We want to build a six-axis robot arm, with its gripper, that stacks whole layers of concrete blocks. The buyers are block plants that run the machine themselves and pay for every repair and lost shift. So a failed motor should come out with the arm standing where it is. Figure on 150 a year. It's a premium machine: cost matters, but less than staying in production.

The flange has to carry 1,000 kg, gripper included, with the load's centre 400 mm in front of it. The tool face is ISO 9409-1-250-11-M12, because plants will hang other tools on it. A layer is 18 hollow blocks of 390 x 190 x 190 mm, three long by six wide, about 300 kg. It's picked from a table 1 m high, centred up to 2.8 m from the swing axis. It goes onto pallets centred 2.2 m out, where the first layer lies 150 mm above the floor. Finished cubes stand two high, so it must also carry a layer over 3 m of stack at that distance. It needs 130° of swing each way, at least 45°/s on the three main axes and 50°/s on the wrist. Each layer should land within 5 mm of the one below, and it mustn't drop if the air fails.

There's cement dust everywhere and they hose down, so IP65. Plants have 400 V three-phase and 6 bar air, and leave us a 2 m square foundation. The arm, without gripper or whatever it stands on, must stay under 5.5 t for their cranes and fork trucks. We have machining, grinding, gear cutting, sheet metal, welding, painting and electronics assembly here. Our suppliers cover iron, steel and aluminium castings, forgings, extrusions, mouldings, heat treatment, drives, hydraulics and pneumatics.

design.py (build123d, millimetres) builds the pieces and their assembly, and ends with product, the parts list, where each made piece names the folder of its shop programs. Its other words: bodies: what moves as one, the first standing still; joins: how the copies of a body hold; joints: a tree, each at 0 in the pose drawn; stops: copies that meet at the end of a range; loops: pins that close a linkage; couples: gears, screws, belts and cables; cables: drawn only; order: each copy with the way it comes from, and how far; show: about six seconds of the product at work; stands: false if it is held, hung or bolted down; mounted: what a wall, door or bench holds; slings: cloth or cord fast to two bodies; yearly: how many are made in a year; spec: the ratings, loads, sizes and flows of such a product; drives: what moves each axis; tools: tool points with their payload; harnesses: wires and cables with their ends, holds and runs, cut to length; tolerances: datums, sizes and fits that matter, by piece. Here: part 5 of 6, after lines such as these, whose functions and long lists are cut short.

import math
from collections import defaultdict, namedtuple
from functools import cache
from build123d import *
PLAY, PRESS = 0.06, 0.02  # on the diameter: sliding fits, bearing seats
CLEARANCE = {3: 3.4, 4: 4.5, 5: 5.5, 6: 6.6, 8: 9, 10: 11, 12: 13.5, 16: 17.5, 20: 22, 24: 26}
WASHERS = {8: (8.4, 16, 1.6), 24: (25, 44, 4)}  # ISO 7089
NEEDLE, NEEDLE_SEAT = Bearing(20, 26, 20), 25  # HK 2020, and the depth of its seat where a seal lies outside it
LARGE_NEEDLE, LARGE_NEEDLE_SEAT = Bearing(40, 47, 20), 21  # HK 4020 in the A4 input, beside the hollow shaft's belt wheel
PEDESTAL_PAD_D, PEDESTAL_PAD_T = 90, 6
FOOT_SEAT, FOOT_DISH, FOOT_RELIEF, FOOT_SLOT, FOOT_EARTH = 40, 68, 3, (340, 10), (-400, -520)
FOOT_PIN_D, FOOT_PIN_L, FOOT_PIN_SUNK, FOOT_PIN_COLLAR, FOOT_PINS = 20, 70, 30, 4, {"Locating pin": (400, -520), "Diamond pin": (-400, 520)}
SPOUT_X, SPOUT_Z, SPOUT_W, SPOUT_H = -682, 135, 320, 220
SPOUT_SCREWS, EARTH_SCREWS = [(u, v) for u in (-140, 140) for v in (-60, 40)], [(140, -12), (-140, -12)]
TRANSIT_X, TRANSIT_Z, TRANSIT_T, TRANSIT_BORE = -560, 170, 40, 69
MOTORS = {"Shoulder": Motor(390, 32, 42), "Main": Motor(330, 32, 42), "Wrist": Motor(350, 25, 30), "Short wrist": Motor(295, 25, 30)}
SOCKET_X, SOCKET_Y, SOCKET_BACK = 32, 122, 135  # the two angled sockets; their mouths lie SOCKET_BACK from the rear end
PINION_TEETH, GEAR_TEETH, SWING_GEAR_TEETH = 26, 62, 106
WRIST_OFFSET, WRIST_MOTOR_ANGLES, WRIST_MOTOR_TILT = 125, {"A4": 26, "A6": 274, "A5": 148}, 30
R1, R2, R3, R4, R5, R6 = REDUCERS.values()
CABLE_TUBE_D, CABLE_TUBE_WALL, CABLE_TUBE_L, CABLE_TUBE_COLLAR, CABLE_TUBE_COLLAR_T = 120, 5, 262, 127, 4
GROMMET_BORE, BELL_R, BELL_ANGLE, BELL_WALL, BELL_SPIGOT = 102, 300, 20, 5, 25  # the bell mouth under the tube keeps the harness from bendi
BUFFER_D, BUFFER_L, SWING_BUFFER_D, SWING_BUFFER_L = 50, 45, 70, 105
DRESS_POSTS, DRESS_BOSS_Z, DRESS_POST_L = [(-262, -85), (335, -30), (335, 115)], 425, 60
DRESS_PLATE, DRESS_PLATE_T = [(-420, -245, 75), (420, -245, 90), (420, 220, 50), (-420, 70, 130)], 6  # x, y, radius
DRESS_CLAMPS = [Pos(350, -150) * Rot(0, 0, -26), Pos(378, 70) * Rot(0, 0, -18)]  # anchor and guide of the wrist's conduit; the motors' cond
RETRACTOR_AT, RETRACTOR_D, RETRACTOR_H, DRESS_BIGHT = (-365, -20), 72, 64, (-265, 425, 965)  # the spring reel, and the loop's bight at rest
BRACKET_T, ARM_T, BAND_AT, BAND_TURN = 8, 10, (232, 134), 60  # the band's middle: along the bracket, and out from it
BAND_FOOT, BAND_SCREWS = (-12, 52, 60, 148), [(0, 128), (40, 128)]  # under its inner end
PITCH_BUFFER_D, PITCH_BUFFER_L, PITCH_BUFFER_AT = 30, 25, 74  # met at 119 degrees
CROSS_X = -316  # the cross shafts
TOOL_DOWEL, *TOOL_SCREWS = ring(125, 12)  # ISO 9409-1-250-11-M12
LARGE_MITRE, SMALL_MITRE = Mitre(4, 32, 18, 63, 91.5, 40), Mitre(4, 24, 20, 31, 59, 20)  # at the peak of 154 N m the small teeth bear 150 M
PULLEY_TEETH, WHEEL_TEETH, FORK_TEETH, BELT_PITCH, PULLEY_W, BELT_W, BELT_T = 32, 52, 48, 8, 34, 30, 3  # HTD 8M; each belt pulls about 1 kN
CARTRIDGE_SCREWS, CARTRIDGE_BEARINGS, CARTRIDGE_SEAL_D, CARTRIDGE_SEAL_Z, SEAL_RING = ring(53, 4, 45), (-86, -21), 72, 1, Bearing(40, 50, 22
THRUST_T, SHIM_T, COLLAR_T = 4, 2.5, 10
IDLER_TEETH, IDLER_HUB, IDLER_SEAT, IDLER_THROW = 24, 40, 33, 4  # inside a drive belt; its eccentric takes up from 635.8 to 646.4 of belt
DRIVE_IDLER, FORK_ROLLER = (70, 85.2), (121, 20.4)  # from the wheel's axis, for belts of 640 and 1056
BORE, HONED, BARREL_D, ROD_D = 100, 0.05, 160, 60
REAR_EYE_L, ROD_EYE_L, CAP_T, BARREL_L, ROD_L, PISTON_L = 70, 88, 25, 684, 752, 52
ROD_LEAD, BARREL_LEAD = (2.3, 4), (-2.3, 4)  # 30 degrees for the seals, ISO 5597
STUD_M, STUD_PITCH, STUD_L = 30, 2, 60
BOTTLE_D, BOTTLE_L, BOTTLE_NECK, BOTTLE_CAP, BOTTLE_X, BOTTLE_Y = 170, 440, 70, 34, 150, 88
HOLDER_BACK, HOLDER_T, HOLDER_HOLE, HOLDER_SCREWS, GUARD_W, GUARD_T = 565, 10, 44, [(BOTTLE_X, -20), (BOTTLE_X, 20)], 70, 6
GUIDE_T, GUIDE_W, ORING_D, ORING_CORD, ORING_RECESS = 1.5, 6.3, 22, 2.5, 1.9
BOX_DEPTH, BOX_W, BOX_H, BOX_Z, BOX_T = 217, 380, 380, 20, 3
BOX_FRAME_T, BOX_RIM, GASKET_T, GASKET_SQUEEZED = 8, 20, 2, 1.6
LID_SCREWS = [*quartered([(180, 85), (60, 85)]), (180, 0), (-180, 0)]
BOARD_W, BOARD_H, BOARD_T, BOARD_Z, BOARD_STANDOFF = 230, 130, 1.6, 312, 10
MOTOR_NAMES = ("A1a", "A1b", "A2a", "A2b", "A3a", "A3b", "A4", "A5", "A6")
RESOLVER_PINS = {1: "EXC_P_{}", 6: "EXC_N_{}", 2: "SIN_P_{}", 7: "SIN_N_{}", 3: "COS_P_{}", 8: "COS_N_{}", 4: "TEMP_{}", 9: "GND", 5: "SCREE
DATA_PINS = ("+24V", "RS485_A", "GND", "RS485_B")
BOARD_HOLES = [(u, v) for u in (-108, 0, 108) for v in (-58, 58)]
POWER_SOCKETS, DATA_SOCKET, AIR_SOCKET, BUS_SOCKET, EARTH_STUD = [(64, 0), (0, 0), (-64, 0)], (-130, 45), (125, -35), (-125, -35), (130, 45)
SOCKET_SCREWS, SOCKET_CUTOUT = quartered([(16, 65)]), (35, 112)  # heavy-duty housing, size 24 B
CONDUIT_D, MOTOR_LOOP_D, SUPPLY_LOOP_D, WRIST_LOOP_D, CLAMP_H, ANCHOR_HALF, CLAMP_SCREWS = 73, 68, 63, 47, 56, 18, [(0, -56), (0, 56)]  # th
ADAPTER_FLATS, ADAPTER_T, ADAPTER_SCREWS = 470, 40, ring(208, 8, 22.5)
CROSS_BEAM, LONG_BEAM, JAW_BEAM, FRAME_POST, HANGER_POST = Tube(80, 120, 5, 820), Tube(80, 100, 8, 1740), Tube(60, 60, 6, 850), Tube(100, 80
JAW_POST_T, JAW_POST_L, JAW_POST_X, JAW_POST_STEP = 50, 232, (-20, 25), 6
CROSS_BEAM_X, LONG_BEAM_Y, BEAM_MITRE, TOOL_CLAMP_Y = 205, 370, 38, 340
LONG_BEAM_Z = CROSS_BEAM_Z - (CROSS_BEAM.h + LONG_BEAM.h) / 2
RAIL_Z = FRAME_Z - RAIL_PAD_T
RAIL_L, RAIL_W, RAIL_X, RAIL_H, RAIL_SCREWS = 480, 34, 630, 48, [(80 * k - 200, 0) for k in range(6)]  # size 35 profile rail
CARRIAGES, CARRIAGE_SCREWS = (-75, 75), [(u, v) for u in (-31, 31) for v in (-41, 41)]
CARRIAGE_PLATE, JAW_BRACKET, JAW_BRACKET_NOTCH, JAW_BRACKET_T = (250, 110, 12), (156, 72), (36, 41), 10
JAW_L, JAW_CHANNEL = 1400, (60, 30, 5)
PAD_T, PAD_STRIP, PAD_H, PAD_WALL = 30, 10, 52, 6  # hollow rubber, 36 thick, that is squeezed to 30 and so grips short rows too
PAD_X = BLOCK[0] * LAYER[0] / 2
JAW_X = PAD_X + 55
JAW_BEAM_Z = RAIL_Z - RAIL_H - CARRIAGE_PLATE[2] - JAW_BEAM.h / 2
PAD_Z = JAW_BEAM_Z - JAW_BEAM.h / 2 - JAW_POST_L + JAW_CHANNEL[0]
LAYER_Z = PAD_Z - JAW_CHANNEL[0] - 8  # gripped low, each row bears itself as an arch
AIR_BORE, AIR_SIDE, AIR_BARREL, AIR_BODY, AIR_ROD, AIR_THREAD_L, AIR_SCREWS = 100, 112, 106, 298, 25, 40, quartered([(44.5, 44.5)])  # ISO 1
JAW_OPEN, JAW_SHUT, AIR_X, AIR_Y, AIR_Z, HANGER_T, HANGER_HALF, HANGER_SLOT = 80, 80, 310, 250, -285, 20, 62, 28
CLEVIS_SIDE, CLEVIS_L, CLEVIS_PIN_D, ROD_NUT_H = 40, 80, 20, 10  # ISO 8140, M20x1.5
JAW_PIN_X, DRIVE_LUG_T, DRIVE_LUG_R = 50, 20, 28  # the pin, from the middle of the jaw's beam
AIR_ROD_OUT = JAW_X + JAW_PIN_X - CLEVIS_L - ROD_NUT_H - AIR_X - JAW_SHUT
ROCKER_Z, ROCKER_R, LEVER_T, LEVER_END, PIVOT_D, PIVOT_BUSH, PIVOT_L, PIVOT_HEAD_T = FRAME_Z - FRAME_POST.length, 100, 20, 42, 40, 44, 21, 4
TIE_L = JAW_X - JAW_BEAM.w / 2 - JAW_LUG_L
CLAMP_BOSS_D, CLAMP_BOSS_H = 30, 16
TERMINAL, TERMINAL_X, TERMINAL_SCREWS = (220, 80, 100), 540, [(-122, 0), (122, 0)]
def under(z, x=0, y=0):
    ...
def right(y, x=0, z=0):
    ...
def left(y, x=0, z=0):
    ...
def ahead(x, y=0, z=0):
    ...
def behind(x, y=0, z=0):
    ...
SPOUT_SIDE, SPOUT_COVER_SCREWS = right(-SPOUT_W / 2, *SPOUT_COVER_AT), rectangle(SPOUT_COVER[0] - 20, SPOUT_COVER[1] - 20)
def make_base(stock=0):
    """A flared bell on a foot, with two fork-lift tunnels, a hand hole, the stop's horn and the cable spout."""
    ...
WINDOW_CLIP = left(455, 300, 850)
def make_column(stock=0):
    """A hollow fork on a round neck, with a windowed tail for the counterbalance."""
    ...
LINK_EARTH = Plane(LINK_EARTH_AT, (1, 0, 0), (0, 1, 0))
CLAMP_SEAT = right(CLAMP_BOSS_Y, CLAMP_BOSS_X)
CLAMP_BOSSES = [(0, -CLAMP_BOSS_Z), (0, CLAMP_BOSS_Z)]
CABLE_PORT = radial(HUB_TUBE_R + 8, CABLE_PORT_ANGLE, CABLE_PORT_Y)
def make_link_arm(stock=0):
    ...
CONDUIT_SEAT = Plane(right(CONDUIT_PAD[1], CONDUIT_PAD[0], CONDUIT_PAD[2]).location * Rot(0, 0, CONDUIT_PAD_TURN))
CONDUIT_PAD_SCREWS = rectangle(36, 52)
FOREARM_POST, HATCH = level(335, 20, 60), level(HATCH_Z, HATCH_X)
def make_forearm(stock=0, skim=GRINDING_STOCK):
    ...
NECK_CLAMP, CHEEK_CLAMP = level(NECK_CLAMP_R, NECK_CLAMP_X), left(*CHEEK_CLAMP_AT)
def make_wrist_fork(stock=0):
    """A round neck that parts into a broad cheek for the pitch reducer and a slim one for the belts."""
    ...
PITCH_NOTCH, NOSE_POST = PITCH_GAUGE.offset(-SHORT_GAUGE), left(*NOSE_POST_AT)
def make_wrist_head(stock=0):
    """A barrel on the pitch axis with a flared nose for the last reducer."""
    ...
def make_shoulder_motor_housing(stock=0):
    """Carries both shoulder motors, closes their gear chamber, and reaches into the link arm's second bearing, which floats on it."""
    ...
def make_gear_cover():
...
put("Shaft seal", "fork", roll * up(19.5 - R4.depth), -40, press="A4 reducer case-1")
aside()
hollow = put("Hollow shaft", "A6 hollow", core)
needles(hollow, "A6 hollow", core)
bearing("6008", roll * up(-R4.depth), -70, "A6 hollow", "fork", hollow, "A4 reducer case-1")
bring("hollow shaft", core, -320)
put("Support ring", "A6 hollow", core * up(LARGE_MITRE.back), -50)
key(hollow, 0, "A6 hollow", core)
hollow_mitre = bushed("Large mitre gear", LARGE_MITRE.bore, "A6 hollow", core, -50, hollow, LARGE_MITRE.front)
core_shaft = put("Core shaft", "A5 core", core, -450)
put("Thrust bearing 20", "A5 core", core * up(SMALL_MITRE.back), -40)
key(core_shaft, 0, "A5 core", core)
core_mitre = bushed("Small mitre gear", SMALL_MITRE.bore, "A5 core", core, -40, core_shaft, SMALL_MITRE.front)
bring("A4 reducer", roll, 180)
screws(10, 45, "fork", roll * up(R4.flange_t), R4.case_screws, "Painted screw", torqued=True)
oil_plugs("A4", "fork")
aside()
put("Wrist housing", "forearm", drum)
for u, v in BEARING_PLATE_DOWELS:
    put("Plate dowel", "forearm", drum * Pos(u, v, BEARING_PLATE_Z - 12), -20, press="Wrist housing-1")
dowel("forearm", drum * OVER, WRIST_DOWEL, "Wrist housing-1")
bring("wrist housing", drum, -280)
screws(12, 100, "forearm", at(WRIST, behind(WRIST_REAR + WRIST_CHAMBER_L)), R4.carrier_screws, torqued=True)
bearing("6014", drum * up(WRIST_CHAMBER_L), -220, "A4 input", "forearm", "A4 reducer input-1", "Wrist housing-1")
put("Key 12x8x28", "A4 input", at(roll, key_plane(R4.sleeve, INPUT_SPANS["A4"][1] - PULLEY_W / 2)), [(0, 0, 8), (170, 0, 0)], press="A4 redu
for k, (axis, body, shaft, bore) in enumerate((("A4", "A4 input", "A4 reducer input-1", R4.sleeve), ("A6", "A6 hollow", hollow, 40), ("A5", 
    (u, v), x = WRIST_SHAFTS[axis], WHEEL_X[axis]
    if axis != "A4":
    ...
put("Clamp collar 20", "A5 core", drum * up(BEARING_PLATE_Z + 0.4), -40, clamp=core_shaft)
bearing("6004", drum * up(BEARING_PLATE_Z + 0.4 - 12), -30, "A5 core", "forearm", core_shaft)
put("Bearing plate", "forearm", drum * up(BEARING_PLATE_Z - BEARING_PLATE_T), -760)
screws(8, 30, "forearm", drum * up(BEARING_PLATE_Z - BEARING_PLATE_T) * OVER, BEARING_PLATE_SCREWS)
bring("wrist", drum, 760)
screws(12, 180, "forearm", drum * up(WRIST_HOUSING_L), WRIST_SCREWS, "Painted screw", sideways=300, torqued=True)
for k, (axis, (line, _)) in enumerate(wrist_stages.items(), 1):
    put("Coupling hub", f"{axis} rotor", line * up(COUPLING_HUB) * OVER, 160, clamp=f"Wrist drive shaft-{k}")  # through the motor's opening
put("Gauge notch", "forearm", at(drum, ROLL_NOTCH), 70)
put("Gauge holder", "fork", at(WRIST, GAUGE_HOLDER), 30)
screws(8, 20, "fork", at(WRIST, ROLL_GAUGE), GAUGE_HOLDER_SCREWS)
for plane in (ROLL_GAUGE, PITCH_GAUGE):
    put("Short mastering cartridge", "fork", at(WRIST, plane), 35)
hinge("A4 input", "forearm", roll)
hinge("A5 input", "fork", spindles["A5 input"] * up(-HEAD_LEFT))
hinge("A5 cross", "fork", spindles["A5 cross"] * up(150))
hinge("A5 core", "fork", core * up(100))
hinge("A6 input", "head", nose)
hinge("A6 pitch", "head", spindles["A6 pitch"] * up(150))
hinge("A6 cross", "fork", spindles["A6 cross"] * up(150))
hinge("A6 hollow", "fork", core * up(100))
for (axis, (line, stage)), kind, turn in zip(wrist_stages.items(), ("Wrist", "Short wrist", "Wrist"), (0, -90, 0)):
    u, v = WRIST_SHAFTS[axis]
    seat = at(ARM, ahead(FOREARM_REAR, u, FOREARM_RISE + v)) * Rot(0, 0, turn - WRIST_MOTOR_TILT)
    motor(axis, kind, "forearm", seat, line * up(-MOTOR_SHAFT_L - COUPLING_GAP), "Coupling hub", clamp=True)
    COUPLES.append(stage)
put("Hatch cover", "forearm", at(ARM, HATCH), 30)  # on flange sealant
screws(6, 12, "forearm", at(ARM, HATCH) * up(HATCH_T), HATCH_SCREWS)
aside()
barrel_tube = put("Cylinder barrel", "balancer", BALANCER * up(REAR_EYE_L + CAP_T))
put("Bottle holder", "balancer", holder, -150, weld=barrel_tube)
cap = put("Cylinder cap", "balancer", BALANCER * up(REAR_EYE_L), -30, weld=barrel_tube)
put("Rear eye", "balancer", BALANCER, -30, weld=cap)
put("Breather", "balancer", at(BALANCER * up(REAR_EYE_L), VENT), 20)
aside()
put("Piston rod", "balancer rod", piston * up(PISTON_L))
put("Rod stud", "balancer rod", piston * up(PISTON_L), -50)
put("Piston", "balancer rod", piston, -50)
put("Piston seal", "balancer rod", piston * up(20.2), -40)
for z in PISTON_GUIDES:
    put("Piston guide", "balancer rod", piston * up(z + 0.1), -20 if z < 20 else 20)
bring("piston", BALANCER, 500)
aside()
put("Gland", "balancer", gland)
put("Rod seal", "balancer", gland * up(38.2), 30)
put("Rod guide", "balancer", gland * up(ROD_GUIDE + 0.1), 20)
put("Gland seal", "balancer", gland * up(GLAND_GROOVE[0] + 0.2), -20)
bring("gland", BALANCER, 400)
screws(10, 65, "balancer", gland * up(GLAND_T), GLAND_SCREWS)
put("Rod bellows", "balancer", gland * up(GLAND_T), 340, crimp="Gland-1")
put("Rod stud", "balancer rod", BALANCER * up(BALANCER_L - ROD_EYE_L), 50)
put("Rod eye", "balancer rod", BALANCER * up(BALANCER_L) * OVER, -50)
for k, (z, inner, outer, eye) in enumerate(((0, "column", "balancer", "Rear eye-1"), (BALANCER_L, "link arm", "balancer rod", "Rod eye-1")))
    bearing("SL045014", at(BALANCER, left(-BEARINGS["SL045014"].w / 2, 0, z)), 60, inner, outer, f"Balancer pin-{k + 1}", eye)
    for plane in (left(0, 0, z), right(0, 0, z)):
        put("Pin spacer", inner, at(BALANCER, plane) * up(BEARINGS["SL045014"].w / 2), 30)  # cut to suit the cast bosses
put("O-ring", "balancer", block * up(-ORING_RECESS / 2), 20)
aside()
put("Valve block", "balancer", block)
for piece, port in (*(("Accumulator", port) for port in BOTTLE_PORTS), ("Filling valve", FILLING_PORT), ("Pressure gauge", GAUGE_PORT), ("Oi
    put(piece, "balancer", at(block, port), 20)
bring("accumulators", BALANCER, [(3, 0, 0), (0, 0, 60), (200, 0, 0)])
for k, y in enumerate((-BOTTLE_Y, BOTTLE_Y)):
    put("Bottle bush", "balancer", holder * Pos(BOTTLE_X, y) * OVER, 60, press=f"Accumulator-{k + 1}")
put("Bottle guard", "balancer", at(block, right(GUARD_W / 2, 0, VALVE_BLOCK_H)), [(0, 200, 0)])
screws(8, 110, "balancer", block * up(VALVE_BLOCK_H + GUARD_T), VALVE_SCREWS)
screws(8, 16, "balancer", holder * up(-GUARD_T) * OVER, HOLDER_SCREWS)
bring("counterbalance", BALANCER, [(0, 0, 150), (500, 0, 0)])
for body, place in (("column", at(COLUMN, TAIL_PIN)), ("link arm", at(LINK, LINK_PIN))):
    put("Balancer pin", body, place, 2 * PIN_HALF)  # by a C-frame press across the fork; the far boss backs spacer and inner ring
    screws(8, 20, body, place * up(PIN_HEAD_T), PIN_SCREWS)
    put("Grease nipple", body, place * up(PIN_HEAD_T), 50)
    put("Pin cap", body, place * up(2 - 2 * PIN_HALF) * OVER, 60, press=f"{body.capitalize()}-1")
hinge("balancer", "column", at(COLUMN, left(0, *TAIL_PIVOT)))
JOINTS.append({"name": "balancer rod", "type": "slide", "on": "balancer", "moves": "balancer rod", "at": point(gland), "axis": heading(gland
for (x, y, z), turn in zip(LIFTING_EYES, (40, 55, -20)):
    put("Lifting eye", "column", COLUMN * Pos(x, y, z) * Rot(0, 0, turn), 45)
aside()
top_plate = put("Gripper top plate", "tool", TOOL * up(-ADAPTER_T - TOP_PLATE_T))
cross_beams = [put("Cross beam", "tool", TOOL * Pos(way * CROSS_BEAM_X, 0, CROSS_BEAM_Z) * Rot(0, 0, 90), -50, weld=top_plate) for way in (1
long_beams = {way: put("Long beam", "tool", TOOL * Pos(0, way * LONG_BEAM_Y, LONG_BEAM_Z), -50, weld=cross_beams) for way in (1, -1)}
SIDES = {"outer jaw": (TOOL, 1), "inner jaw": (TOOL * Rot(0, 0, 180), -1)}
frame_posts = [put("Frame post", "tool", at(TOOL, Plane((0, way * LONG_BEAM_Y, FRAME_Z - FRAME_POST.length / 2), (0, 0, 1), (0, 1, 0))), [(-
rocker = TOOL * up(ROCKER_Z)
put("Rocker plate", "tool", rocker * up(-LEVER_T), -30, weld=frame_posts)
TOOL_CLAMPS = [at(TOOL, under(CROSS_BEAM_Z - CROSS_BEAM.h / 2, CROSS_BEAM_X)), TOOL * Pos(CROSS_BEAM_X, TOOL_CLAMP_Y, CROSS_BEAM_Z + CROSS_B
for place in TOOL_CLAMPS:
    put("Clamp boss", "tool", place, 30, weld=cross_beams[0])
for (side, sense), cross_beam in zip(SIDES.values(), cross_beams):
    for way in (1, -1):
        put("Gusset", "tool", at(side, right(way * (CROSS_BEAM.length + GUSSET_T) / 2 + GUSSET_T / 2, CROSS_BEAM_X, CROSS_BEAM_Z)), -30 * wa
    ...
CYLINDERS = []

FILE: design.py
for jaw, (side, sense) in SIDES.items():
    for way in (1, -1):
        place = at(side, ahead(AIR_X, way * AIR_Y, AIR_Z))
        aside()
        turned = place * Rot(0, 0, 90 * way)  # the ports look inward
        CYLINDERS.append((copy("Air cylinder body", "tool", turned), copy("Air cylinder rod", jaw, place * up(JAW_SHUT)), turned))
        step(list(CYLINDERS[-1][:2]), side, 0)
        put("Rod nut", jaw, place * up(JAW_SHUT + AIR_ROD_OUT), 50)
        put("Rod clevis", jaw, place * up(JAW_SHUT + AIR_ROD_OUT + ROD_NUT_H), 50)
        bring(f"cylinder {len(CYLINDERS)}", side, [(0, -way * 150, 0), (900, 0, 0)])
        screws(10, 35, "tool", place * up(HANGER_T), AIR_SCREWS)


def lever(piece, body, place, way):
    aside()
    arm = put(piece, body, place)
    for x in LEVER_BORES[piece]:
        put("Pivot bush", body, place * Pos(x, 0), 30, press=arm)
    bring(body, place, way)


def pivot(body, place):
    put("Pivot", body, place, 30)
    screws(20, 45, body, place * up(PIVOT_L + PIVOT_HEAD_T))


lever("Rocker", "rocker", rocker * up(0.1) * Rot(0, 0, 90), [(0, 0, 5), (0, 400, 0)])
pivot("tool", rocker)
hinge("rocker", "tool", rocker * up(LEVER_T / 2))
LOOPS = [{"between": ["balancer rod", "link arm"], "at": list(LUG_EYE), "axis": [0, 1, 0]}]
for jaw, (side, sense) in SIDES.items():
    for way in (1, -1):
        rail = at(side, under(RAIL_Z, RAIL_X, way * LONG_BEAM_Y))
        put("Guide rail", "tool", rail, 40)
        screws(8, 30, "tool", rail * up(17), RAIL_SCREWS)
        for x in CARRIAGES:
            put("Guide carriage", jaw, rail * Pos(JAW_X - RAIL_X + x, 0), [(360, 0, 0)])
    tie = side * Pos(0, ROCKER_R, ROCKER_Z + LEVER_T + 0.1)
    lever("Jaw tie", f"{jaw} tie", tie * up(0.1), [(0, 0, 5), (900, 0, 0)])
    pivot("rocker", tie)
    aside()
    beam = put("Jaw beam", jaw, side * Pos(JAW_X, 0, JAW_BEAM_Z) * Rot(0, 0, 90))
    pins = [at(side, plane(way * AIR_Y, JAW_X + JAW_PIN_X, AIR_Z)) for way, plane in ((1, left), (-1, right))]
    for y in (AIR_Y, -AIR_Y):
        put("Drive lug", jaw, at(side, right(y + DRIVE_LUG_T / 2, JAW_X + JAW_PIN_X, AIR_Z)), [(30, 30, 0)], weld=beam)
    put("Jaw lug", jaw, tie * Pos(TIE_L, 0, -LEVER_T), 30, weld=beam)
    plates = [side * Pos(JAW_X, way * LONG_BEAM_Y, JAW_BEAM_Z + JAW_BEAM.h / 2) for way in (1, -1)]
    for place, way in zip(plates, (1, -1)):
        plate = put("Carriage plate", jaw, place, 30, weld=beam)
        put("Carriage bracket", jaw, at(side, right(way * (JAW_BEAM.length + JAW_BRACKET_T) / 2 + JAW_BRACKET_T / 2, JAW_X, JAW_BEAM_Z - JAW_BEAM.h / 2)), -30 * way, weld=[beam, plate])
    posts = [put("Jaw post", jaw, at(side, right(y + JAW_POST_T / 2, JAW_X, JAW_BEAM_Z - JAW_BEAM.h / 2)), [(0, -30, 0)], weld=beam) for y in (-LONG_BEAM_Y, 0, LONG_BEAM_Y)]
    pad = at(side, ahead(PAD_X + PAD_T, 0, PAD_Z))
    strips = [pad * Pos(0, way * JAW_CHANNEL[0] / 2) for way in (1, -1)]
    for piece, joins in (("Jaw channel", {"weld": posts}), ("Jaw pad", {})):
        for place in strips:
            put(piece, jaw, place, -30, **joins)
    screws(8, 16, jaw, washers(8, jaw, pad * up(JAW_CHANNEL[2]), PAD_HOLES), PAD_HOLES, "Bright screw")
    bring(jaw, side, [(450, 0, 0)])
    for place in plates:
        screws(10, 25, jaw, place * OVER * Rot(0, 0, 90), [(v, x + u) for x in CARRIAGES for u, v in CARRIAGE_SCREWS], sideways=100)
    for place in pins:
        put("Clevis pin", jaw, place * up(-CLEVIS_SIDE / 2) * OVER, 70)
        put("Nut M16", jaw, place * up(CLEVIS_SIDE / 2 + 0.2), 25)
    JOINTS.append({"name": jaw, "type": "slide", "on": "tool", "moves": jaw, "at": point(side, JAW_X, 0, RAIL_Z - RAIL_H / 2), "axis": heading(side, 1, 0, 0),
                   **({"range": [0, JAW_OPEN]} if sense > 0 else {})})  # with no layer the jaws shut JAW_SHUT further
    pivot(jaw, tie * Pos(TIE_L, 0))
    hinge(f"{jaw} tie", "rocker", tie * up(LEVER_T / 2))
    LOOPS.append({"between": [f"{jaw} tie", jaw], "at": point(tie, TIE_L, 0, LEVER_T / 2), "axis": heading(tie)})
terminal = TOOL * Pos(TERMINAL_X, LONG_BEAM_Y, LONG_BEAM_Z + LONG_BEAM.h / 2)
put("Valve terminal", "tool", terminal, 30)
screws(8, 16, "tool", terminal * up(8), TERMINAL_SCREWS)
gripper = BENCH.pop()
put("Gripper adapter", "tool", TOOL, -30)
screws(12, 45, "tool", at(TOOL, under(14 - ADAPTER_T)), TOOL_SCREWS)
BENCH.append(gripper)
bring("gripper", TOOL, -60)
screws(16, 40, "tool", TOOL * up(-18), ADAPTER_SCREWS, way=62, sideways=300)
put("Block layer", "tool", TOOL * up(LAYER_Z), -250)


# Holders of the harness
put("Clamp plate", "link arm", at(LINK, CLAMP_SEAT), 30)
screws(10, 25, "link arm", at(LINK, CLAMP_SEAT) * up(8), CLAMP_BOSSES, "Bright screw")
branch = at(LINK, CLAMP_SEAT) * LINK_CLAMP
put("Conduit branch", "link arm", branch, 30)
screws(8, 20, "link arm", washers(8, "link arm", branch * up(10), CLAMP_SCREWS), CLAMP_SCREWS)
for name, plane in MOUTHS.items():
    CLAMPS[name] = {"by": "Conduit branch-1", "at": point(at(branch, plane)), "along": heading(at(branch, plane))}
bracket = at(ARM, CONDUIT_SEAT)
arm = bracket * Plane((0, ARM_T, BRACKET_T), (1, 0, 0), (0, -1, 0)).location
aside()
put("Conduit arm", "forearm", arm, weld="Conduit bracket-1")
put("Conduit bracket", "forearm", bracket, -30)
bring("bracket", bracket, 30)
screws(8, 20, "forearm", bracket * up(BRACKET_T), CONDUIT_PAD_SCREWS, "Bright screw")
band = arm * BAND
put("Conduit band", "forearm", band, 30)
screws(8, 20, "forearm", washers(8, "forearm", band * up(10), BAND_SCREWS), BAND_SCREWS)
step([copy("Cable post", "forearm", ARM * Pos(x, y, DRESS_BOSS_Z)) for x, y in DRESS_POSTS], ARM, 30)
ring_clamp("forearm", "Cable clamp", "forearm", at(ARM, FOREARM_POST))
dress = ARM * up(DRESS_BOSS_Z + DRESS_POST_L)
aside()
put("Dress plate", "forearm", dress)
put_holder("elbow", "forearm", dress * DRESS_CLAMPS[0] * OVER)
conduit_clamp("plate", "forearm", dress * DRESS_CLAMPS[0] * up(DRESS_PLATE_T), 40, "Angled conduit anchor", way=45, nuts=DRESS_PLATE_T + 10)
conduit_clamp("guide", "forearm", dress * DRESS_CLAMPS[1] * up(DRESS_PLATE_T), piece="Conduit guide")
bring("dress plate", dress, 30)
screws(10, 25, "forearm", dress * up(DRESS_PLATE_T), DRESS_POSTS, "Bright screw")
conduit_clamp("neck", "fork", at(WRIST, NECK_CLAMP), piece="Conduit anchor", nuts=0)
put("Cable post", "head", at(HEAD, NOSE_POST), 30)
ring_clamp("nose", "Hose clamp", "head", at(HEAD, NOSE_POST) * up(DRESS_POST_L))
ring_clamp("cheek", "Hose clamp", "fork", at(WRIST, CHEEK_CLAMP))
retractor = dress * Pos(*RETRACTOR_AT, DRESS_PLATE_T) * Rot(0, 0, math.degrees(math.atan2(DRESS_BIGHT[1] - RETRACTOR_AT[1], DRESS_BIGHT[0] - RETRACTOR_AT[0])))
put("Retractor", "forearm", retractor, 30)
screws(8, 45, "forearm", retractor * up(29), way=85)
put("Nut M8", "forearm", retractor * up(-DRESS_PLATE_T) * OVER, 14)
ring_clamp("window", "Motor cable clamp", "column", at(COLUMN, WINDOW_CLIP))
ring_clamp("hoses", "Small cable clamp", "tool", TOOL_CLAMPS[0] * up(CLAMP_BOSS_H), [(0, 0, 20), (200, 0, 0)])
ring_clamp("gripper", "Hose clamp", "tool", TOOL_CLAMPS[1] * up(CLAMP_BOSS_H))

# Connector box: MAG welded tight, and set on the spout with flange sealant. The lid carries no leads, so it comes right off for the board
box_back, box_front = at(BASE, behind(SPOUT_X - BOX_T)), at(BASE, behind(SPOUT_X - BOX_DEPTH, 0, BOX_Z + BOX_H / 2))

transit = at(BASE, behind(TRANSIT_X, 0, SPOUT_Z))
put("Cable transit", "base", transit, 150, press="Base-1")
aside()
walls = [put("Connector box", "base", BASE * Pos(SPOUT_X, 0, BOX_FLOOR))]
walls += [put("Box end", "base", BASE * Pos(SPOUT_X - BOX_DEPTH / 2, 0, z), way, weld=walls[0]) for z, way in ((BOX_Z, -20), (BOX_Z + BOX_H - BOX_T, 20))]
put("Box frame", "base", box_front, 20, weld=walls)
step([copy("Board stand-off", "base", box_back * Pos(u, BOARD_Z + v)) for u, v in BOARD_HOLES], box_back, 260)
step([copy("Nut M4", "base", box_back * Pos(u, BOARD_Z + v, -BOX_T) * OVER) for u, v in BOARD_HOLES], box_back, -12)
bring("box", box_back, 50)
screws(8, 20, "base", box_back * Pos(0, SPOUT_Z), SPOUT_SCREWS)
earths = [box_back * Pos(u, SPOUT_Z + v) for u, v in EARTH_SCREWS]
earth_screws = [put("Earth screw", "base", place, 260) for place in earths]
board = box_back * Pos(0, BOARD_Z, BOARD_STANDOFF)
put("Resolver board", "base", board, 260)
screws(4, 8, "base", board * up(BOARD_T), BOARD_HOLES)
sockets, lid = (box_front * Pos(0, way * BOX_H / 4, BOX_FRAME_T + GASKET_SQUEEZED + BOX_T) for way in (-1, 1))
for place in (sockets, lid):
    put("Box gasket", "base", place * up(-BOX_T - GASKET_SQUEEZED), 20, glue="Box frame-1")
aside()
put("Socket plate", "base", sockets * up(-BOX_T))
for x, y in POWER_SOCKETS:
    put("Motor socket", "base", sockets * Pos(x, y), 30)
    screws(4, 16, "base", sockets * Pos(x, y, 5), SOCKET_SCREWS)
    step([copy("Nut M4", "base", sockets * Pos(x + u, y + v, -BOX_T) * OVER) for u, v in SOCKET_SCREWS], sockets, -14)
for piece, spot in (("Data socket", DATA_SOCKET), ("Air coupling", AIR_SOCKET), ("Bus socket", BUS_SOCKET)):
    put(piece, "base", sockets * Pos(*spot), 30)
    put("Panel nut", "base", sockets * Pos(*spot, -BOX_T) * OVER, 20)
stud = sockets * Pos(*EARTH_STUD)  # the site's protective conductor goes between its nuts
put("Earth stud", "base", stud * up(-BOX_T) * OVER, 40)
put("Nut M8", "base", stud, 40)
put("Nut M8", "base", washers(8, "base", stud * up(6.8)), 40)
bring("socket plate", sockets, 40)
screws(5, 12, "base", sockets, LID_SCREWS, "Bright screw")
put("Connector lid", "base", lid * up(-BOX_T), 40)
screws(5, 12, "base", lid, LID_SCREWS, "Bright screw")
put("Spout cover", "base", at(BASE, SPOUT_SIDE), 20)  # on flange sealant
screws(5, 12, "base", at(BASE, SPOUT_SIDE) * up(BOX_T), SPOUT_COVER_SCREWS, "Bright screw")
put("Earth screw", "base", BASE * Pos(*FOOT_EARTH, FOOT_SEAT), 30)  # for the cell's bonding lead


# Wiring. The drives, the fuses, the 24 V supplies and the two-channel stop circuit stand in the cabinet, which is left out.
#   Motor sockets 1 to 3   three motors each: 400 V, 22 to 35 A a phase at rated torque (2.5 times that for seconds), earth, and 24 V 1.5 A for the brake;
#                          a stop takes the torque off and drops the brakes' 24 V, so that they close
#   Data socket            24 V 0.4 A and RS-485 to the resolver board, which reads the nine resolvers and winding temperatures
#   Bus socket             24 V 2 A and field bus to the gripper's valve terminal with its pressure switches
#   Air coupling           6 bar to the valve terminal, and from there to both ends of the four cylinders
#   Earth stud             the protective conductor, to socket plate, box and base, and on to the link arm; column and forearm are earthed through their motors
ENDS, HOLDS, RUNS, CABLES = {}, {name: clamp for name, clamp in CLAMPS.items() if name != "guide"}, [], []  # the conduit slides through the plate's front holder
# Amps without end, mm2, diameter, plug. The amps hold 1,000 kg 400 off the flange with the arm level, and the harness bears them in all nine cables at once;
# any one axis may draw its rated 35, 26 or 22 A without end
MOTOR_LEADS = {"Shoulder": (31, 16, 21.5, "M40 6"), "Main": (24, 10, 18, "M40 6"), "Wrist": (18, 6, 14.5, "M23 6"), "Short wrist": (14, 6, 14.5, "M23 6")}
MOTOR_CORES = [("U", "black", None), ("V", "brown", None), ("W", "grey", None), ("PE", "green-yellow", 0), ("BRAKE+", "red 1 mm2", 1.5), ("BRAKE-", "blue 1 mm2", 1.5)]
COLOURS = ("white", "brown", "green", "yellow", "grey", "pink", "blue", "red", "black")


def plug(on, by, place, **more):
    return {"on": on, "by": by, "at": point(place), "out": heading(place), "row": heading(place, 1, 0, 0), **more}


def hold(name, frame, where, along, **by):
    HOLDS[name] = {**by, "at": point(frame, *where), "along": heading(frame, *Vector(along).normalized())}


def run(start, length, end, frame=None, *way, **more):
    return {"via": [start, length, *(point(frame, *p) for p in way), end], **more}


def ring_end(on, place, *out):
    return {"on": on, "by": "ring M8", "at": point(place), "out": heading(place, *out), "row": heading(place)}


for k, spot in enumerate(POWER_SOCKETS):
    ENDS[f"X{k + 1}"] = plug(f"Motor socket-{k + 1}", "heavy-duty 18", sockets * Pos(*spot, -14) * OVER * Rot(0, 0, 90), amps=70, fitted_in_place=True, keyed="coding pins")
    RUNS.append(run(f"X{k + 1}", (320, 300, 320)[k], "box"))
ENDS["air in"] = plug("Air coupling-1", "fitting", sockets * Pos(*AIR_SOCKET, -16) * OVER)
ENDS["bus in"] = plug("Bus socket-1", "lead", sockets * Pos(*BUS_SOCKET, -16) * OVER)
ENDS["base earth"], ENDS["link earth"] = ring_end(earth_screws[1], earths[1], 1, 0, 0), ring_end("Earth screw-1", at(LINK, LINK_EARTH), 0, 1, 0)
for k, name in enumerate(MOTOR_NAMES):
    stator, _, place, size = SERVOS[name]
    phase, mm2, d, power_plug = MOTOR_LEADS[size]
    for kind, by, x in (("power", power_plug, -SOCKET_X), ("resolver", "M17 9", SOCKET_X)):
        ENDS[f"{name} {kind}"] = plug(stator, by, place * Pos(x, SOCKET_Y, SOCKET_BACK - MOTORS[size].length), fitted_in_place=True, keyed="length of the lead")
        if name[1] == "1":
            ENDS[f"{name} {kind}"]["exit"] = heading(place, 0, 1, 0)
    if power_plug == "M23 6":
        ENDS[f"{name} power"].update(mm2=6, amps=30)  # the plug's largest crimp contacts
    ENDS[f"J{k + 2}"] = {"board": "Resolver board-1", "ref": f"J{k + 2}", "keyed": "length of the lead"}
    RUNS.append(run(f"J{k + 2}", 275, "board", BASE, (-815, 18 * (4 - k), 240)))
    CABLES += [{"kind": f"4x{mm2} screened robot cable with brake pair, 600 V", "d": d, "from": f"X{k // 3 + 1}", "to": f"{name} power",
                "cores": [[net if net == "PE" else f"{net}_{name}", str(k % 3 * 6 + pin), str(pin), colour, phase if amps is None else amps] for pin, (net, colour, amps) in enumerate(MOTOR_CORES, 1)]},
               {"kind": "9x0.25 screened robot cable, four twisted pairs and a drain wire", "d": 6.8, "from": f"J{k + 2}", "to": f"{name} resolver",
                "cores": [[RESOLVER_PINS[way].format(name), str(way), str(pin), colour, 0.05] for pin, (way, colour) in enumerate(zip(RESOLVER_PINS, COLOURS), 1)]}]
inlet = at(terminal, behind(-TERMINAL[0] / 2, 0, 30))
ENDS["air out"], ENDS["bus out"] = plug("Valve terminal-1", "fitting", inlet * Pos(18, 0)), plug("Valve terminal-1", "M12 4", inlet * Pos(-18, 0), fitted_in_place=True)
CABLES += [{"kind": "PU air hose", "d": 12, "from": "air in", "to": "air out"}, {"kind": "4x0.5 screened robot cable", "d": 7, "from": "bus in", "to": "bus out", "amps": 2}]

hold("board", BASE, (-690, 0, 196), (1, 0, -0.15))
hold("box", BASE, (TRANSIT_X, 0, TRANSIT_Z), (1, 0, 0), by="Cable transit-1")
hold("entry", at(LINK, CABLE_PORT), (0, 0, -2), (0, 0, 1), by="Cable entry-1")
hold("valves", terminal, (-15, -210, 10), (-0.3, -1, -0.2))
RUNS += [run("air in", 400, "box"), run("bus in", 400, "box"), run("board", 134, "box"), run("box", 236, "base", cover="sleeve"),
         run("base earth", 265, "box", BASE, (-720, 70, 120)), run("link earth", 225, "slot"),
         run("base", 1870, "axis", BASE, (-150, -200, 62), (60, -255, 36), (260, -215, 32), (370, -70, 32), (320, 70, 32), (180, 80, 42), (55, 30, 105), (0, 0, 235), (0, 0, 450), cover="sleeve"),
         # Both bundles pass in front of the left swing motor; the shoulder's slack lies between the counterbalance and the column's wall
         run("axis", 750, "window", COLUMN, (100, 30, 740), (140, 130, 820), (115, 290, 885), (130, 420, 900), cover="sleeve"),
         run("axis", 1170, "entry", COLUMN, (80, 30, 760), (70, 140, 870), (0, 240, 1010), (120, 240, 1090), cover="sleeve"),
         run("entry", 380, "hub", LINK, (-80, 150, 100), cover="sleeve"),
         run("hub", 665, "slot", LINK, (220, -125, 60), (420, -225, 0), cover="sleeve"),
         run("slot", 548, "link", LINK, (820, -425, 5), (960, -525, 15), cover="conduit 56"),
         run("link", 121, "link motors"), run("link", 148, "link supply"),
         run("link motors", 1415, "elbow", ARM, (15, -575, 0), (175, -635, 120), (372, -632, 180), (495, -500, 225), (532, -380, 262), (530, -290, 322), (485, -230, 385), (410, -180, 422), cover="conduit 52"),
         run("link supply", 1530, "plate front", ARM, (62, -653, 10), (256, -672, 133), (461, -612, 205), (570, -515, 242), (623, -433, 273), (672, -345, 320), (675, -270, 380), (625, -240, 440), (545, -220, 495), (450, -192, 533), cover="conduit 48"),
         run("elbow", 420, "forearm", ARM, (250, -95, 425), (130, 20, 400), cover="sleeve"), run("plate front", 2 * ANCHOR_HALF - 1, "plate rear"),
         # The loop over the dress plate pays out through the guide as the wrist rolls, and the retractor's cord draws it back
         run("plate rear", 2740, "neck rear", ARM, (235, -35, 720), (115, 65, 865), (-30, 180, 985), (-200, 340, 1020), (-305, 510, 945), (-265, 615, 765), (-100, 555, 600), (90, 375, 550),
             (236, 210, 550), (378, 70, 547), (469, 28, 490), (554, 5, 430), (647, 0, 370), cover="conduit 36"),
         run("neck rear", 2 * ANCHOR_HALF, "neck front"), run("neck front", 645, "cheek", WRIST, (-350, 20, 285), (-300, 130, 260), (-350, 250, 150), (-370, 282, 60), (-310, 288, 5), cover="spiral"),
         run("cheek", 600, "nose", WRIST, (-100, 320, 25), (30, 330, -20), cover="spiral"),
         # A loose loop lies over the gripper behind the head, and winds round the head's nose as the tool turns
         run("nose", 1740, "gripper", TOOL, (-50, 320, 60), (-220, 400, 40), (-460, 430, 40), (-600, 320, 40), (-470, 215, 35), (-150, 205, 25), (80, 235, 20), cover="spiral"),
         run("gripper", 305, "air out"), run("gripper", 280, "bus out")]
# From the last hold to each motor: the lengths of its power and resolver leads, and their way
for name, start, lengths, frame, way in (
        ("A1a", "axis", (600, 560), COLUMN, [(80, 0, 720), (190, 20, 710), (250, 100, 650)]), ("A1b", "axis", (570, 580), COLUMN, [(80, -25, 730), (190, -60, 725), (240, -130, 660)]),
        ("A2a", "window", (595, 560), COLUMN, [(600, 510, 860)]), ("A2b", "window", (375, 355), COLUMN, [(430, 510, 860)]),
        ("A3a", "forearm", (630, 670), ARM, [(-130, 160, 360), (-40, 260, 250)]), ("A3b", "forearm", (550, 570), ARM, [(-130, 170, 350), (-130, 260, 220)]),
        ("A4", "forearm", (585, 625), ARM, [(-220, 120, 350)]), ("A5", "forearm", (590, 605), ARM, [(-220, 0, 350)]), ("A6", "forearm", (1010, 1030), ARM, [(-150, 170, 330), (-220, 290, 150), (-250, 275, -60), (-330, 200, -120)])):
    RUNS += [run(start, length, f"{name} {kind}", frame, *way) for kind, length in zip(("power", "resolver"), lengths)]

HOSES = [(190, 345), (185, 330), (180, 345), (175, 330), (180, 595), (185, 365), (190, 595), (200, 365)]  # free at the valve and at the cylinder
AIR = {"name": "Gripper air", "ends": {}, "holds": {name: HOLDS.pop(name) for name in ("valves", "hoses")}, "runs": [run("valves", 385, "hoses", cover="spiral")], "cables": []}
for k, (body, place, z) in enumerate((body, place, z) for body, _, place in CYLINDERS for z in AIR_PORTS):
    AIR["ends"][f"valve {k + 1}"] = plug("Valve terminal-1", "fitting", at(terminal, right(-TERMINAL[1] / 2, 18 * (k - 3.5), 25)))
    AIR["ends"][f"port {k + 1}"] = plug(body, "fitting", at(place, left(AIR_SIDE / 2, 0, z)))
    AIR["runs"] += [run(f"valve {k + 1}", HOSES[k][0], "valves"), run("hoses", HOSES[k][1], f"port {k + 1}", TOOL, (130, 0, -240))]
    AIR["cables"].append({"kind": "PU air hose", "d": 10, "from": f"valve {k + 1}", "to": f"port {k + 1}"})
HARNESSES = [{"name": "Robot", "ends": ENDS, "holds": HOLDS, "runs": RUNS, "cables": CABLES, "wires": [["PE", "base earth.1", "link earth.1", "10 mm2 green-yellow flex"]], "after": "@socket plate"}, AIR,
             {"name": "Data", "after": "@socket plate", "runs": [run("socket", 350, "J1", cover="twisted")],
              "ends": {"socket": plug("Data socket-1", "lead", sockets * Pos(*DATA_SOCKET, -16) * OVER), "J1": {"board": "Resolver board-1", "ref": "J1"}},
              "wires": [[net, f"socket.{pin}", f"J1.{pin}", f"AWG22 {colour}", 0.4] for pin, (net, colour) in enumerate(zip(DATA_PINS, COLOURS), 1)]},
             {"name": "Earth", "after": "Resolver board-1", "runs": [run("plate", 420, "base", earths[0], (10, 70, 50), (10, 130, 160))], "wires": [["PE", "plate.1", "base.1", "16 mm2 green-yellow"]],
              "ends": {"plate": ring_end("Earth stud-1", stud * up(-BOX_T) * OVER, 0, -1, 0), "base": ring_end(earth_screws[0], earths[0], 0, 1, 0)}}]
cord = [point(retractor, RETRACTOR_D / 2 + 4, 0, RETRACTOR_H - 14), point(ARM, *DRESS_BIGHT)]
RETRACTOR_CORD = {"d": 3, "finish": "black plastic",  # its strap round the conduit is left out
                  "through": [["forearm", end, heading(Location(), *(Vector(cord[1]) - Vector(cord[0])).normalized())] for end in cord]}

if __name__ == "__main__":
    assembly = Compound(children=[
        *[place * make_plate("Pedestal foot") for place in PLACES["Pedestal foot"]],  # Pedestal foot
        *[place * make_strip("Pedestal shell") for place in PLACES["Pedestal shell"]],  # Pedestal shell
        *[place * make_plate("Pedestal top") for place in PLACES["Pedestal top"]],  # Pedestal top
        *[place * make_ring(CLEARANCE[24], PEDESTAL_PAD_D, PEDESTAL_PAD_T) for place in PLACES["Pedestal pad"]],  # Pedestal pad
        *[place * make_pin(FOOT_PIN_D, 0, FOOT_PIN_L) for place in PLACES["Locating pin"]],  # Locating pin
        *[place * make_diamond_pin(FOOT_PIN_D, FOOT_PIN_L, FOOT_PIN_SUNK, FOOT_PIN_COLLAR) for place in PLACES["Diamond pin"]],  # Diamond pin
        *[place * make_base() for place in PLACES["Base"]],  # Base
        *[place * make_ring(*WASHERS[24]) for place in PLACES["Washer M24"]],  # Washer M24
        *[place * make_hex_part(24, 90, 36, 15) for place in PLACES["Foot bolt"]],  # Foot bolt
        *[place * make_reducer_case("A1") for place in PLACES["A1 reducer case"]],  # A1 reducer case
        *[place * make_reducer_carrier("A1") for place in PLACES["A1 reducer carrier"]],  # A1 reducer carrier
        *[place * make_reducer_input("A1") for place in PLACES["A1 reducer input"]],  # A1 reducer input
        *[place * make_screw(16, 70) for place in PLACES["Screw M16x70, thread lock"]],  # Screw M16x70, thread lock
        *[place * make_gear(SWING_GEAR_TEETH, R1.sleeve) for place in PLACES["Swing gear"]],  # Swing gear
        *[place * make_seal("Tube seal") for place in PLACES["Tube seal"]],  # Tube seal
        *[place * make_column() for place in PLACES["Column"]],  # Column
        *[place * make_screw(20, 70) for place in PLACES["Screw M20x70, thread lock"]],  # Screw M20x70, thread lock
        *[place * make_turned("Cable tube") for place in PLACES["Cable tube"]],  # Cable tube
        *[place * make_strip("Swing bracket") for place in PLACES["Swing bracket"]],  # Swing bracket
        *[place * make_grommet(GROMMET_BORE, CABLE_TUBE_D - 2 * CABLE_TUBE_WALL, 12, CABLE_TUBE_D - 6) for place in PLACES["Tube grommet"]],  # Tube grommet
        *[place * make_bell_mouth() for place in PLACES["Bell mouth"]],  # Bell mouth
        *[place * make_oil_plug() for place in PLACES["Oil plug"]],  # Oil plug
        *[place * make_oil_plug() for place in PLACES["Painted oil plug"]],  # Painted oil plug

        *[place * make_hex_part(10, 13, 19, DRESS_POST_L, 22) for place in PLACES["Cable post"]],  # Cable post
        *[place * make_motor_stator("Main") for place in PLACES["Main motor stator"]],  # Main motor stator
        *[place * make_motor_rotor("Main") for place in PLACES["Main motor rotor"]],  # Main motor rotor
        *[place * make_gear(PINION_TEETH, 32) for place in PLACES["Motor pinion"]],  # Motor pinion
        *[place * make_screw(12, 40) for place in PLACES["Bright screw M12x40, thread lock"]],  # Bright screw M12x40, thread lock
        *[place * make_buffer(SWING_BUFFER_D, SWING_BUFFER_L, stud=12) for place in PLACES["Swing buffer"]],  # Swing buffer
        *[place * make_link_arm() for place in PLACES["Link arm"]],  # Link arm
        *[place * make_reducer_case("A2") for place in PLACES["A2 reducer case"]],  # A2 reducer case
        *[place * make_reducer_carrier("A2") for place in PLACES["A2 reducer carrier"]],  # A2 reducer carrier
        *[place * make_reducer_input("A2") for place in PLACES["A2 reducer input"]],  # A2 reducer input
        *[place * make_ring_clamp("Cable clamp") for place in PLACES["Cable clamp"]],  # Cable clamp
        *[place * make_bearing_ring("61864", outer=False) for place in PLACES["Bearing 61864 inner ring"]],  # Bearing 61864 inner ring
        *[place * make_bearing_ring("61864", outer=True) for place in PLACES["Bearing 61864 outer ring"]],  # Bearing 61864 outer ring
        *[place * make_buffer(BUFFER_D, BUFFER_L, stud=12) for place in PLACES["Buffer"]],  # Buffer
        *[place * make_cable_entry() for place in PLACES["Cable entry"]],  # Cable entry
        *[place * make_screw(8, 20) for place in PLACES["Screw M8x20, thread lock"]],  # Screw M8x20, thread lock
        *[place * make_screw(20, 70) for place in PLACES["Painted screw M20x70, thread lock"]],  # Painted screw M20x70, thread lock
        *[place * make_shoulder_motor_housing() for place in PLACES["Shoulder motor housing"]],  # Shoulder motor housing
        *[place * make_shaft("Shoulder input shaft") for place in PLACES["Shoulder input shaft"]],  # Shoulder input shaft
        *[place * make_key(40, 28) for place in PLACES["Key 12x6x28"]],  # Key 12x6x28
        *[place * make_gear(GEAR_TEETH, 40) for place in PLACES["Input gear"]],  # Input gear
        *[place * make_ring(40.1, 50, SHIM_T) for place in PLACES["Support ring"]],  # Support ring
        *[place * make_bearing_ring("6008", outer=False) for place in PLACES["Bearing 6008 inner ring"]],  # Bearing 6008 inner ring
        *[place * make_bearing_ring("6008", outer=True) for place in PLACES["Bearing 6008 outer ring"]],  # Bearing 6008 outer ring
        *[place * make_gear_cover() for place in PLACES["Gear cover"]],  # Gear cover
        *[place * make_screw(5, 16) for place in PLACES["Screw M5x16, thread lock"]],  # Screw M5x16, thread lock
        *[place * make_seal("Shaft seal") for place in PLACES["Shaft seal"]],  # Shaft seal
        *[place * make_clamp_collar(40) for place in PLACES["Clamp collar 40"]],  # Clamp collar 40
        *[place * make_screw(16, 60) for place in PLACES["Painted screw M16x60, thread lock"]],  # Painted screw M16x60, thread lock
        *[place * make_motor_stator("Shoulder") for place in PLACES["Shoulder motor stator"]],  # Shoulder motor stator
        *[place * make_motor_rotor("Shoulder") for place in PLACES["Shoulder motor rotor"]],  # Shoulder motor rotor
        *[place * make_gauge_cartridge("Mastering cartridge") for place in PLACES["Mastering cartridge"]],  # Mastering cartridge
        *[place * make_gauge_cartridge("Short mastering cartridge") for place in PLACES["Short mastering cartridge"]],  # Short mastering cartridge
        *[place * make_gauge_notch() for place in PLACES["Gauge notch"]],  # Gauge notch
        *[place * make_plate("Gauge holder") for place in PLACES["Gauge holder"]],  # Gauge holder
        *[place * make_forearm() for place in PLACES["Forearm"]],  # Forearm
        *[place * make_shaft("Elbow input shaft") for place in PLACES["Elbow input shaft"]],  # Elbow input shaft
        *[place * make_reducer_case("A3") for place in PLACES["A3 reducer case"]],  # A3 reducer case
        *[place * make_reducer_carrier("A3") for place in PLACES["A3 reducer carrier"]],  # A3 reducer carrier
        *[place * make_reducer_input("A3") for place in PLACES["A3 reducer input"]],  # A3 reducer input
        *[place * make_screw(16, 80) for place in PLACES["Painted screw M16x80, thread lock"]],  # Painted screw M16x80, thread lock
        *[place * make_wrist_fork() for place in PLACES["Wrist fork"]],  # Wrist fork
        *[place * make_buffer(PITCH_BUFFER_D, PITCH_BUFFER_L, stud=8) for place in PLACES["Pitch buffer"]],  # Pitch buffer
        *[place * make_wrist_head() for place in PLACES["Wrist head"]],  # Wrist head
        *[place * make_bearing_ring("6018", outer=False) for place in PLACES["Bearing 6018 inner ring"]],  # Bearing 6018 inner ring
        *[place * make_bearing_ring("6018", outer=True) for place in PLACES["Bearing 6018 outer ring"]],  # Bearing 6018 outer ring
        *[place * make_reducer_case("A5") for place in PLACES["A5 reducer case"]],  # A5 reducer case
        *[place * make_reducer_carrier("A5") for place in PLACES["A5 reducer carrier"]],  # A5 reducer carrier
        *[place * make_reducer_input("A5") for place in PLACES["A5 reducer input"]],  # A5 reducer input
        *[place * make_screw(10, 45) for place in PLACES["Painted screw M10x45, thread lock"]],  # Painted screw M10x45, thread lock
        *[place * make_shaft("Pulley sleeve") for place in PLACES["Pulley sleeve"]],  # Pulley sleeve
        *[place * make_ring(NEEDLE.bore + PLAY, NEEDLE.d + PRESS, NEEDLE.w) for place in PLACES["Needle bearing"]],  # Needle bearing
        *[place * make_seal("Needle seal") for place in PLACES["Needle seal"]],  # Needle seal
        *[place * make_seal("Head seal") for place in PLACES["Head seal"]],  # Head seal
        *[place * make_turned("Bearing cartridge") for place in PLACES["Bearing cartridge"]],  # Bearing cartridge
        *[place * make_ring(*SLEEVES["Bearing spacer"]) for place in PLACES["Bearing spacer"]],  # Bearing spacer
        *[place * make_bearing_ring("32008X", outer=False) for place in PLACES["Bearing 32008X inner ring"]],  # Bearing 32008X inner ring
        *[place * make_bearing_ring("32008X", outer=True) for place in PLACES["Bearing 32008X outer ring"]],  # Bearing 32008X outer ring
        *[place * make_ring(SEAL_RING.bore - PRESS, SEAL_RING.d, SEAL_RING.w) for place in PLACES["Seal ring"]],  # Seal ring
        *[place * make_seal("Cartridge seal") for place in PLACES["Cartridge seal"]],  # Cartridge seal
        *[place * make_screw(6, 20) for place in PLACES["Screw M6x20, thread lock"]],  # Screw M6x20, thread lock
        *[place * make_key(40, LARGE_KEY_L) for place in PLACES["Key 12x6x25"]],  # Key 12x6x25
        *[place * make_mitre_gear(LARGE_MITRE) for place in PLACES["Large mitre gear"]],  # Large mitre gear
        *[place * make_taper_bush(20) for place in PLACES["Taper bush 20"]],  # Taper bush 20
        *[place * make_taper_bush(25) for place in PLACES["Taper bush 25"]],  # Taper bush 25
        *[place * make_taper_bush(40) for place in PLACES["Taper bush 40"]],  # Taper bush 40
        *[place * make_taper_bush(70) for place in PLACES["Taper bush 70"]],  # Taper bush 70
        *[place * make_pulley(FORK_TEETH, 40) for place in PLACES["A6 pulley"]],  # A6 pulley
        *[place * make_belt(FORK_TEETH, FORK_TEETH, -CROSS_X, FORK_ROLLER) for place in PLACES["Toothed belt"]],  # Toothed belt
        *[place * make_tension_roller() for place in PLACES["Tension roller"]],  # Tension roller
        *[place * make_screw(12, 50) for place in PLACES["Screw M12x50, thread lock"]],  # Screw M12x50, thread lock
        *[place * make_shaft("Cross shaft") for place in PLACES["Cross shaft"]],  # Cross shaft
        *[place * make_ring(20.1, 35, THRUST_T - 0.03) for place in PLACES["Thrust bearing 20"]],  # Thrust bearing 20
        *[place * make_key(20, 22) for place in PLACES["Key 6x6x22"]],  # Key 6x6x22
        *[place * make_mitre_gear(SMALL_MITRE) for place in PLACES["Small mitre gear"]],  # Small mitre gear
        *[place * make_clamp_collar(20) for place in PLACES["Clamp collar 20"]],  # Clamp collar 20
        *[place * make_shaft("Pitch shaft") for place in PLACES["Pitch shaft"]],  # Pitch shaft
        *[place * make_key(20, 70) for place in PLACES["Key 6x6x70"]],  # Key 6x6x70
        *[place * make_pulley(FORK_TEETH, 20) for place in PLACES["A5 pulley"]],  # A5 pulley
        *[place * make_ring(*SLEEVES["Roller post"]) for place in PLACES["Roller post"]],  # Roller post
        *[place * make_screw(12, 90) for place in PLACES["Screw M12x90, thread lock"]],  # Screw M12x90, thread lock
        *[place * make_belt_cover() for place in PLACES["Belt cover"]],  # Belt cover
        *[place * make_screw(8, 40) for place in PLACES["Screw M8x40, thread lock"]],  # Screw M8x40, thread lock
        *[place * make_screw(8, 45) for place in PLACES["Screw M8x45, thread lock"]],  # Screw M8x45, thread lock
        *[place * make_pitch_cover() for place in PLACES["Pitch cover"]],  # Pitch cover
        *[place * make_screw(10, 100) for place in PLACES["Painted screw M10x100, thread lock"]],  # Painted screw M10x100, thread lock
        *[place * make_reducer_case("A6") for place in PLACES["A6 reducer case"]],  # A6 reducer case
        *[place * make_reducer_carrier("A6") for place in PLACES["A6 reducer carrier"]],  # A6 reducer carrier
        *[place * make_reducer_input("A6") for place in PLACES["A6 reducer input"]],  # A6 reducer input
        *[place * make_screw(10, 55) for place in PLACES["Painted screw M10x55, thread lock"]],  # Painted screw M10x55, thread lock
        *[place * make_sealing_cap() for place in PLACES["Sealing cap"]],  # Sealing cap
        *[place * make_tool_flange() for place in PLACES["Tool flange"]],  # Tool flange
        *[place * make_screw(12, 40) for place in PLACES["High-tensile screw M12x40, thread lock"]],  # High-tensile screw M12x40, thread lock
        *[place * make_reducer_case("A4") for place in PLACES["A4 reducer case"]],  # A4 reducer case
        *[place * make_reducer_carrier("A4") for place in PLACES["A4 reducer carrier"]],  # A4 reducer carrier
        *[place * make_reducer_input("A4") for place in PLACES["A4 reducer input"]],  # A4 reducer input
        *[place * make_shaft("Hollow shaft") for place in PLACES["Hollow shaft"]],  # Hollow shaft
        *[place * make_ring(LARGE_NEEDLE.bore + PLAY, LARGE_NEEDLE.d + PRESS, LARGE_NEEDLE.w) for place in PLACES["Large needle bearing"]],  # Large needle bearing
        *[place * make_shaft("Core shaft") for place in PLACES["Core shaft"]],  # Core shaft
        *[place * make_wrist_housing() for place in PLACES["Wrist housing"]],  # Wrist housing
        *[place * make_bearing_ring("6014", outer=False) for place in PLACES["Bearing 6014 inner ring"]],  # Bearing 6014 inner ring
        *[place * make_bearing_ring("6014", outer=True) for place in PLACES["Bearing 6014 outer ring"]],  # Bearing 6014 outer ring
        *[place * make_screw(12, 100) for place in PLACES["Screw M12x100, thread lock"]],  # Screw M12x100, thread lock
        *[place * make_bearing_ring("6005", outer=False) for place in PLACES["Bearing 6005 inner ring"]],  # Bearing 6005 inner ring
        *[place * make_bearing_ring("6005", outer=True) for place in PLACES["Bearing 6005 outer ring"]],  # Bearing 6005 outer ring
        *[place * make_pulley(WHEEL_TEETH, R4.sleeve) for place in PLACES["A4 belt wheel"]],  # A4 belt wheel
        *[place * make_key(R4.sleeve, 28) for place in PLACES["Key 12x8x28"]],  # Key 12x8x28
        *[place * make_shaft("Wrist drive shaft") for place in PLACES["Wrist drive shaft"]],  # Wrist drive shaft
        *[place * make_key(25, 22) for place in PLACES["Key 8x7x22"]],  # Key 8x7x22
        *[place * make_pulley(PULLEY_TEETH, 25) for place in PLACES["Drive pulley"]],  # Drive pulley
        *[place * make_clamp_collar(25) for place in PLACES["Clamp collar 25"]],  # Clamp collar 25
        *[place * make_belt(WHEEL_TEETH, PULLEY_TEETH, WRIST_OFFSET, DRIVE_IDLER, IDLER_TEETH) for place in PLACES["Drive belt"]],  # Drive belt
        *[place * make_tension_pulley() for place in PLACES["Tension pulley"]],  # Tension pulley
        *[place * make_screw(12, 50) for place in PLACES["High-tensile screw M12x50, thread lock"]],  # High-tensile screw M12x50, thread lock
        *[place * make_screw(12, 90) for place in PLACES["High-tensile screw M12x90, thread lock"]],  # High-tensile screw M12x90, thread lock
        *[place * make_screw(12, 130) for place in PLACES["High-tensile screw M12x130, thread lock"]],  # High-tensile screw M12x130, thread lock
        *[place * make_ring(40.1, 60, THRUST_T - 0.05) for place in PLACES["Thrust bearing 40"]],  # Thrust bearing 40
        *[place * make_pulley(WHEEL_TEETH, 40) for place in PLACES["A6 belt wheel"]],  # A6 belt wheel
        *[place * make_pulley(WHEEL_TEETH, 20) for place in PLACES["A5 belt wheel"]],  # A5 belt wheel
        *[place * make_bearing_ring("6004", outer=False) for place in PLACES["Bearing 6004 inner ring"]],  # Bearing 6004 inner ring
        *[place * make_bearing_ring("6004", outer=True) for place in PLACES["Bearing 6004 outer ring"]],  # Bearing 6004 outer ring
        *[place * make_pin(8, 0, 24) for place in PLACES["Plate dowel"]],  # Plate dowel
        *[place * make_bearing_plate() for place in PLACES["Bearing plate"]],  # Bearing plate
        *[place * make_screw(8, 30) for place in PLACES["Screw M8x30, thread lock"]],  # Screw M8x30, thread lock
        *[place * make_screw(12, 180) for place in PLACES["Painted screw M12x180, thread lock"]],  # Painted screw M12x180, thread lock
        *[place * make_motor_stator("Wrist") for place in PLACES["Wrist motor stator"]],  # Wrist motor stator
        *[place * make_motor_rotor("Wrist") for place in PLACES["Wrist motor rotor"]],  # Wrist motor rotor
        *[place * make_motor_stator("Short wrist") for place in PLACES["Short wrist motor stator"]],  # Short wrist motor stator
        *[place * make_motor_rotor("Short wrist") for place in PLACES["Short wrist motor rotor"]],  # Short wrist motor rotor
        *[place * make_coupling_hub() for place in PLACES["Coupling hub"]],  # Coupling hub
        *[place * make_coupling_spider() for place in PLACES["Coupling spider"]],  # Coupling spider
        *[place * make_hatch_cover() for place in PLACES["Hatch cover"]],  # Hatch cover
        *[place * make_screw(6, 12) for place in PLACES["Screw M6x12, thread lock"]],  # Screw M6x12, thread lock
        *[place * make_round_stock("Cylinder barrel", BARREL_D, BORE + HONED, BARREL_L, BARREL_LEAD) for place in PLACES["Cylinder barrel"]],  # Cylinder barrel
        *[place * make_plate("Bottle holder") for place in PLACES["Bottle holder"]],  # Bottle holder
        *[place * make_turned("Cylinder cap") for place in PLACES["Cylinder cap"]],  # Cylinder cap
        *[place * make_cylinder_eye("Rear eye") for place in PLACES["Rear eye"]],  # Rear eye
        *[place * make_hex_part(10, 9, 13, 8) for place in PLACES["Breather"]],  # Breather
        *[place * make_round_stock("Piston rod", ROD_D, 0, ROD_L, ROD_LEAD) for place in PLACES["Piston rod"]],  # Piston rod
        *[place * make_pin(STUD_M, -STUD_L / 2, STUD_L / 2) for place in PLACES["Rod stud"]],  # Rod stud
        *[place * make_turned("Piston") for place in PLACES["Piston"]],  # Piston
        *[place * make_seal("Piston seal") for place in PLACES["Piston seal"]],  # Piston seal
        *[place * make_split_ring(BORE - 2 * GUIDE_T, BORE - PLAY, GUIDE_W - 0.2) for place in PLACES["Piston guide"]],  # Piston guide
        *[place * make_turned("Gland") for place in PLACES["Gland"]],  # Gland
        *[place * make_seal("Rod seal") for place in PLACES["Rod seal"]],  # Rod seal
        *[place * make_split_ring(ROD_D + PLAY, ROD_D + 2 * GUIDE_T, GUIDE_W - 0.2) for place in PLACES["Rod guide"]],  # Rod guide
        *[place * make_seal("Gland seal") for place in PLACES["Gland seal"]],  # Gland seal
        *[place * make_screw(10, 65) for place in PLACES["Screw M10x65, thread lock"]],  # Screw M10x65, thread lock
        *[place * make_bellows(BELLOWS_L) for place in PLACES["Rod bellows"]],  # Rod bellows
        *[place * make_cylinder_eye("Rod eye") for place in PLACES["Rod eye"]],  # Rod eye
        *[place * make_bearing_ring("SL045014", outer=False) for place in PLACES["Bearing SL045014 inner ring"]],  # Bearing SL045014 inner ring
        *[place * make_bearing_ring("SL045014", outer=True) for place in PLACES["Bearing SL045014 outer ring"]],  # Bearing SL045014 outer ring

        *[place * make_ring(*SLEEVES["Pin spacer"]) for place in PLACES["Pin spacer"]],  # Pin spacer
        *[place * make_o_ring(ORING_D - 2 * ORING_CORD) for place in PLACES["O-ring"]],  # O-ring
        *[place * make_valve_block() for place in PLACES["Valve block"]],  # Valve block
        *[place * make_accumulator() for place in PLACES["Accumulator"]],  # Accumulator
        *[place * make_hex_part(16, 11, 30, 90) for place in PLACES["Filling valve"]],  # Filling valve
        *[place * make_gauge() for place in PLACES["Pressure gauge"]],  # Pressure gauge
        *[place * make_grommet(BOTTLE_CAP - 1, HOLDER_HOLE, HOLDER_T, HOLDER_HOLE + 10) for place in PLACES["Bottle bush"]],  # Bottle bush
        *[place * make_strip("Bottle guard") for place in PLACES["Bottle guard"]],  # Bottle guard
        *[place * make_screw(8, 110) for place in PLACES["Screw M8x110, thread lock"]],  # Screw M8x110, thread lock
        *[place * make_screw(8, 16) for place in PLACES["Screw M8x16, thread lock"]],  # Screw M8x16, thread lock
        *[place * make_turned("Balancer pin") for place in PLACES["Balancer pin"]],  # Balancer pin
        *[place * make_grease_nipple() for place in PLACES["Grease nipple"]],  # Grease nipple
        *[place * make_pin_cap() for place in PLACES["Pin cap"]],  # Pin cap
        *[place * make_lifting_eye() for place in PLACES["Lifting eye"]],  # Lifting eye
        *[place * make_plate("Gripper top plate") for place in PLACES["Gripper top plate"]],  # Gripper top plate
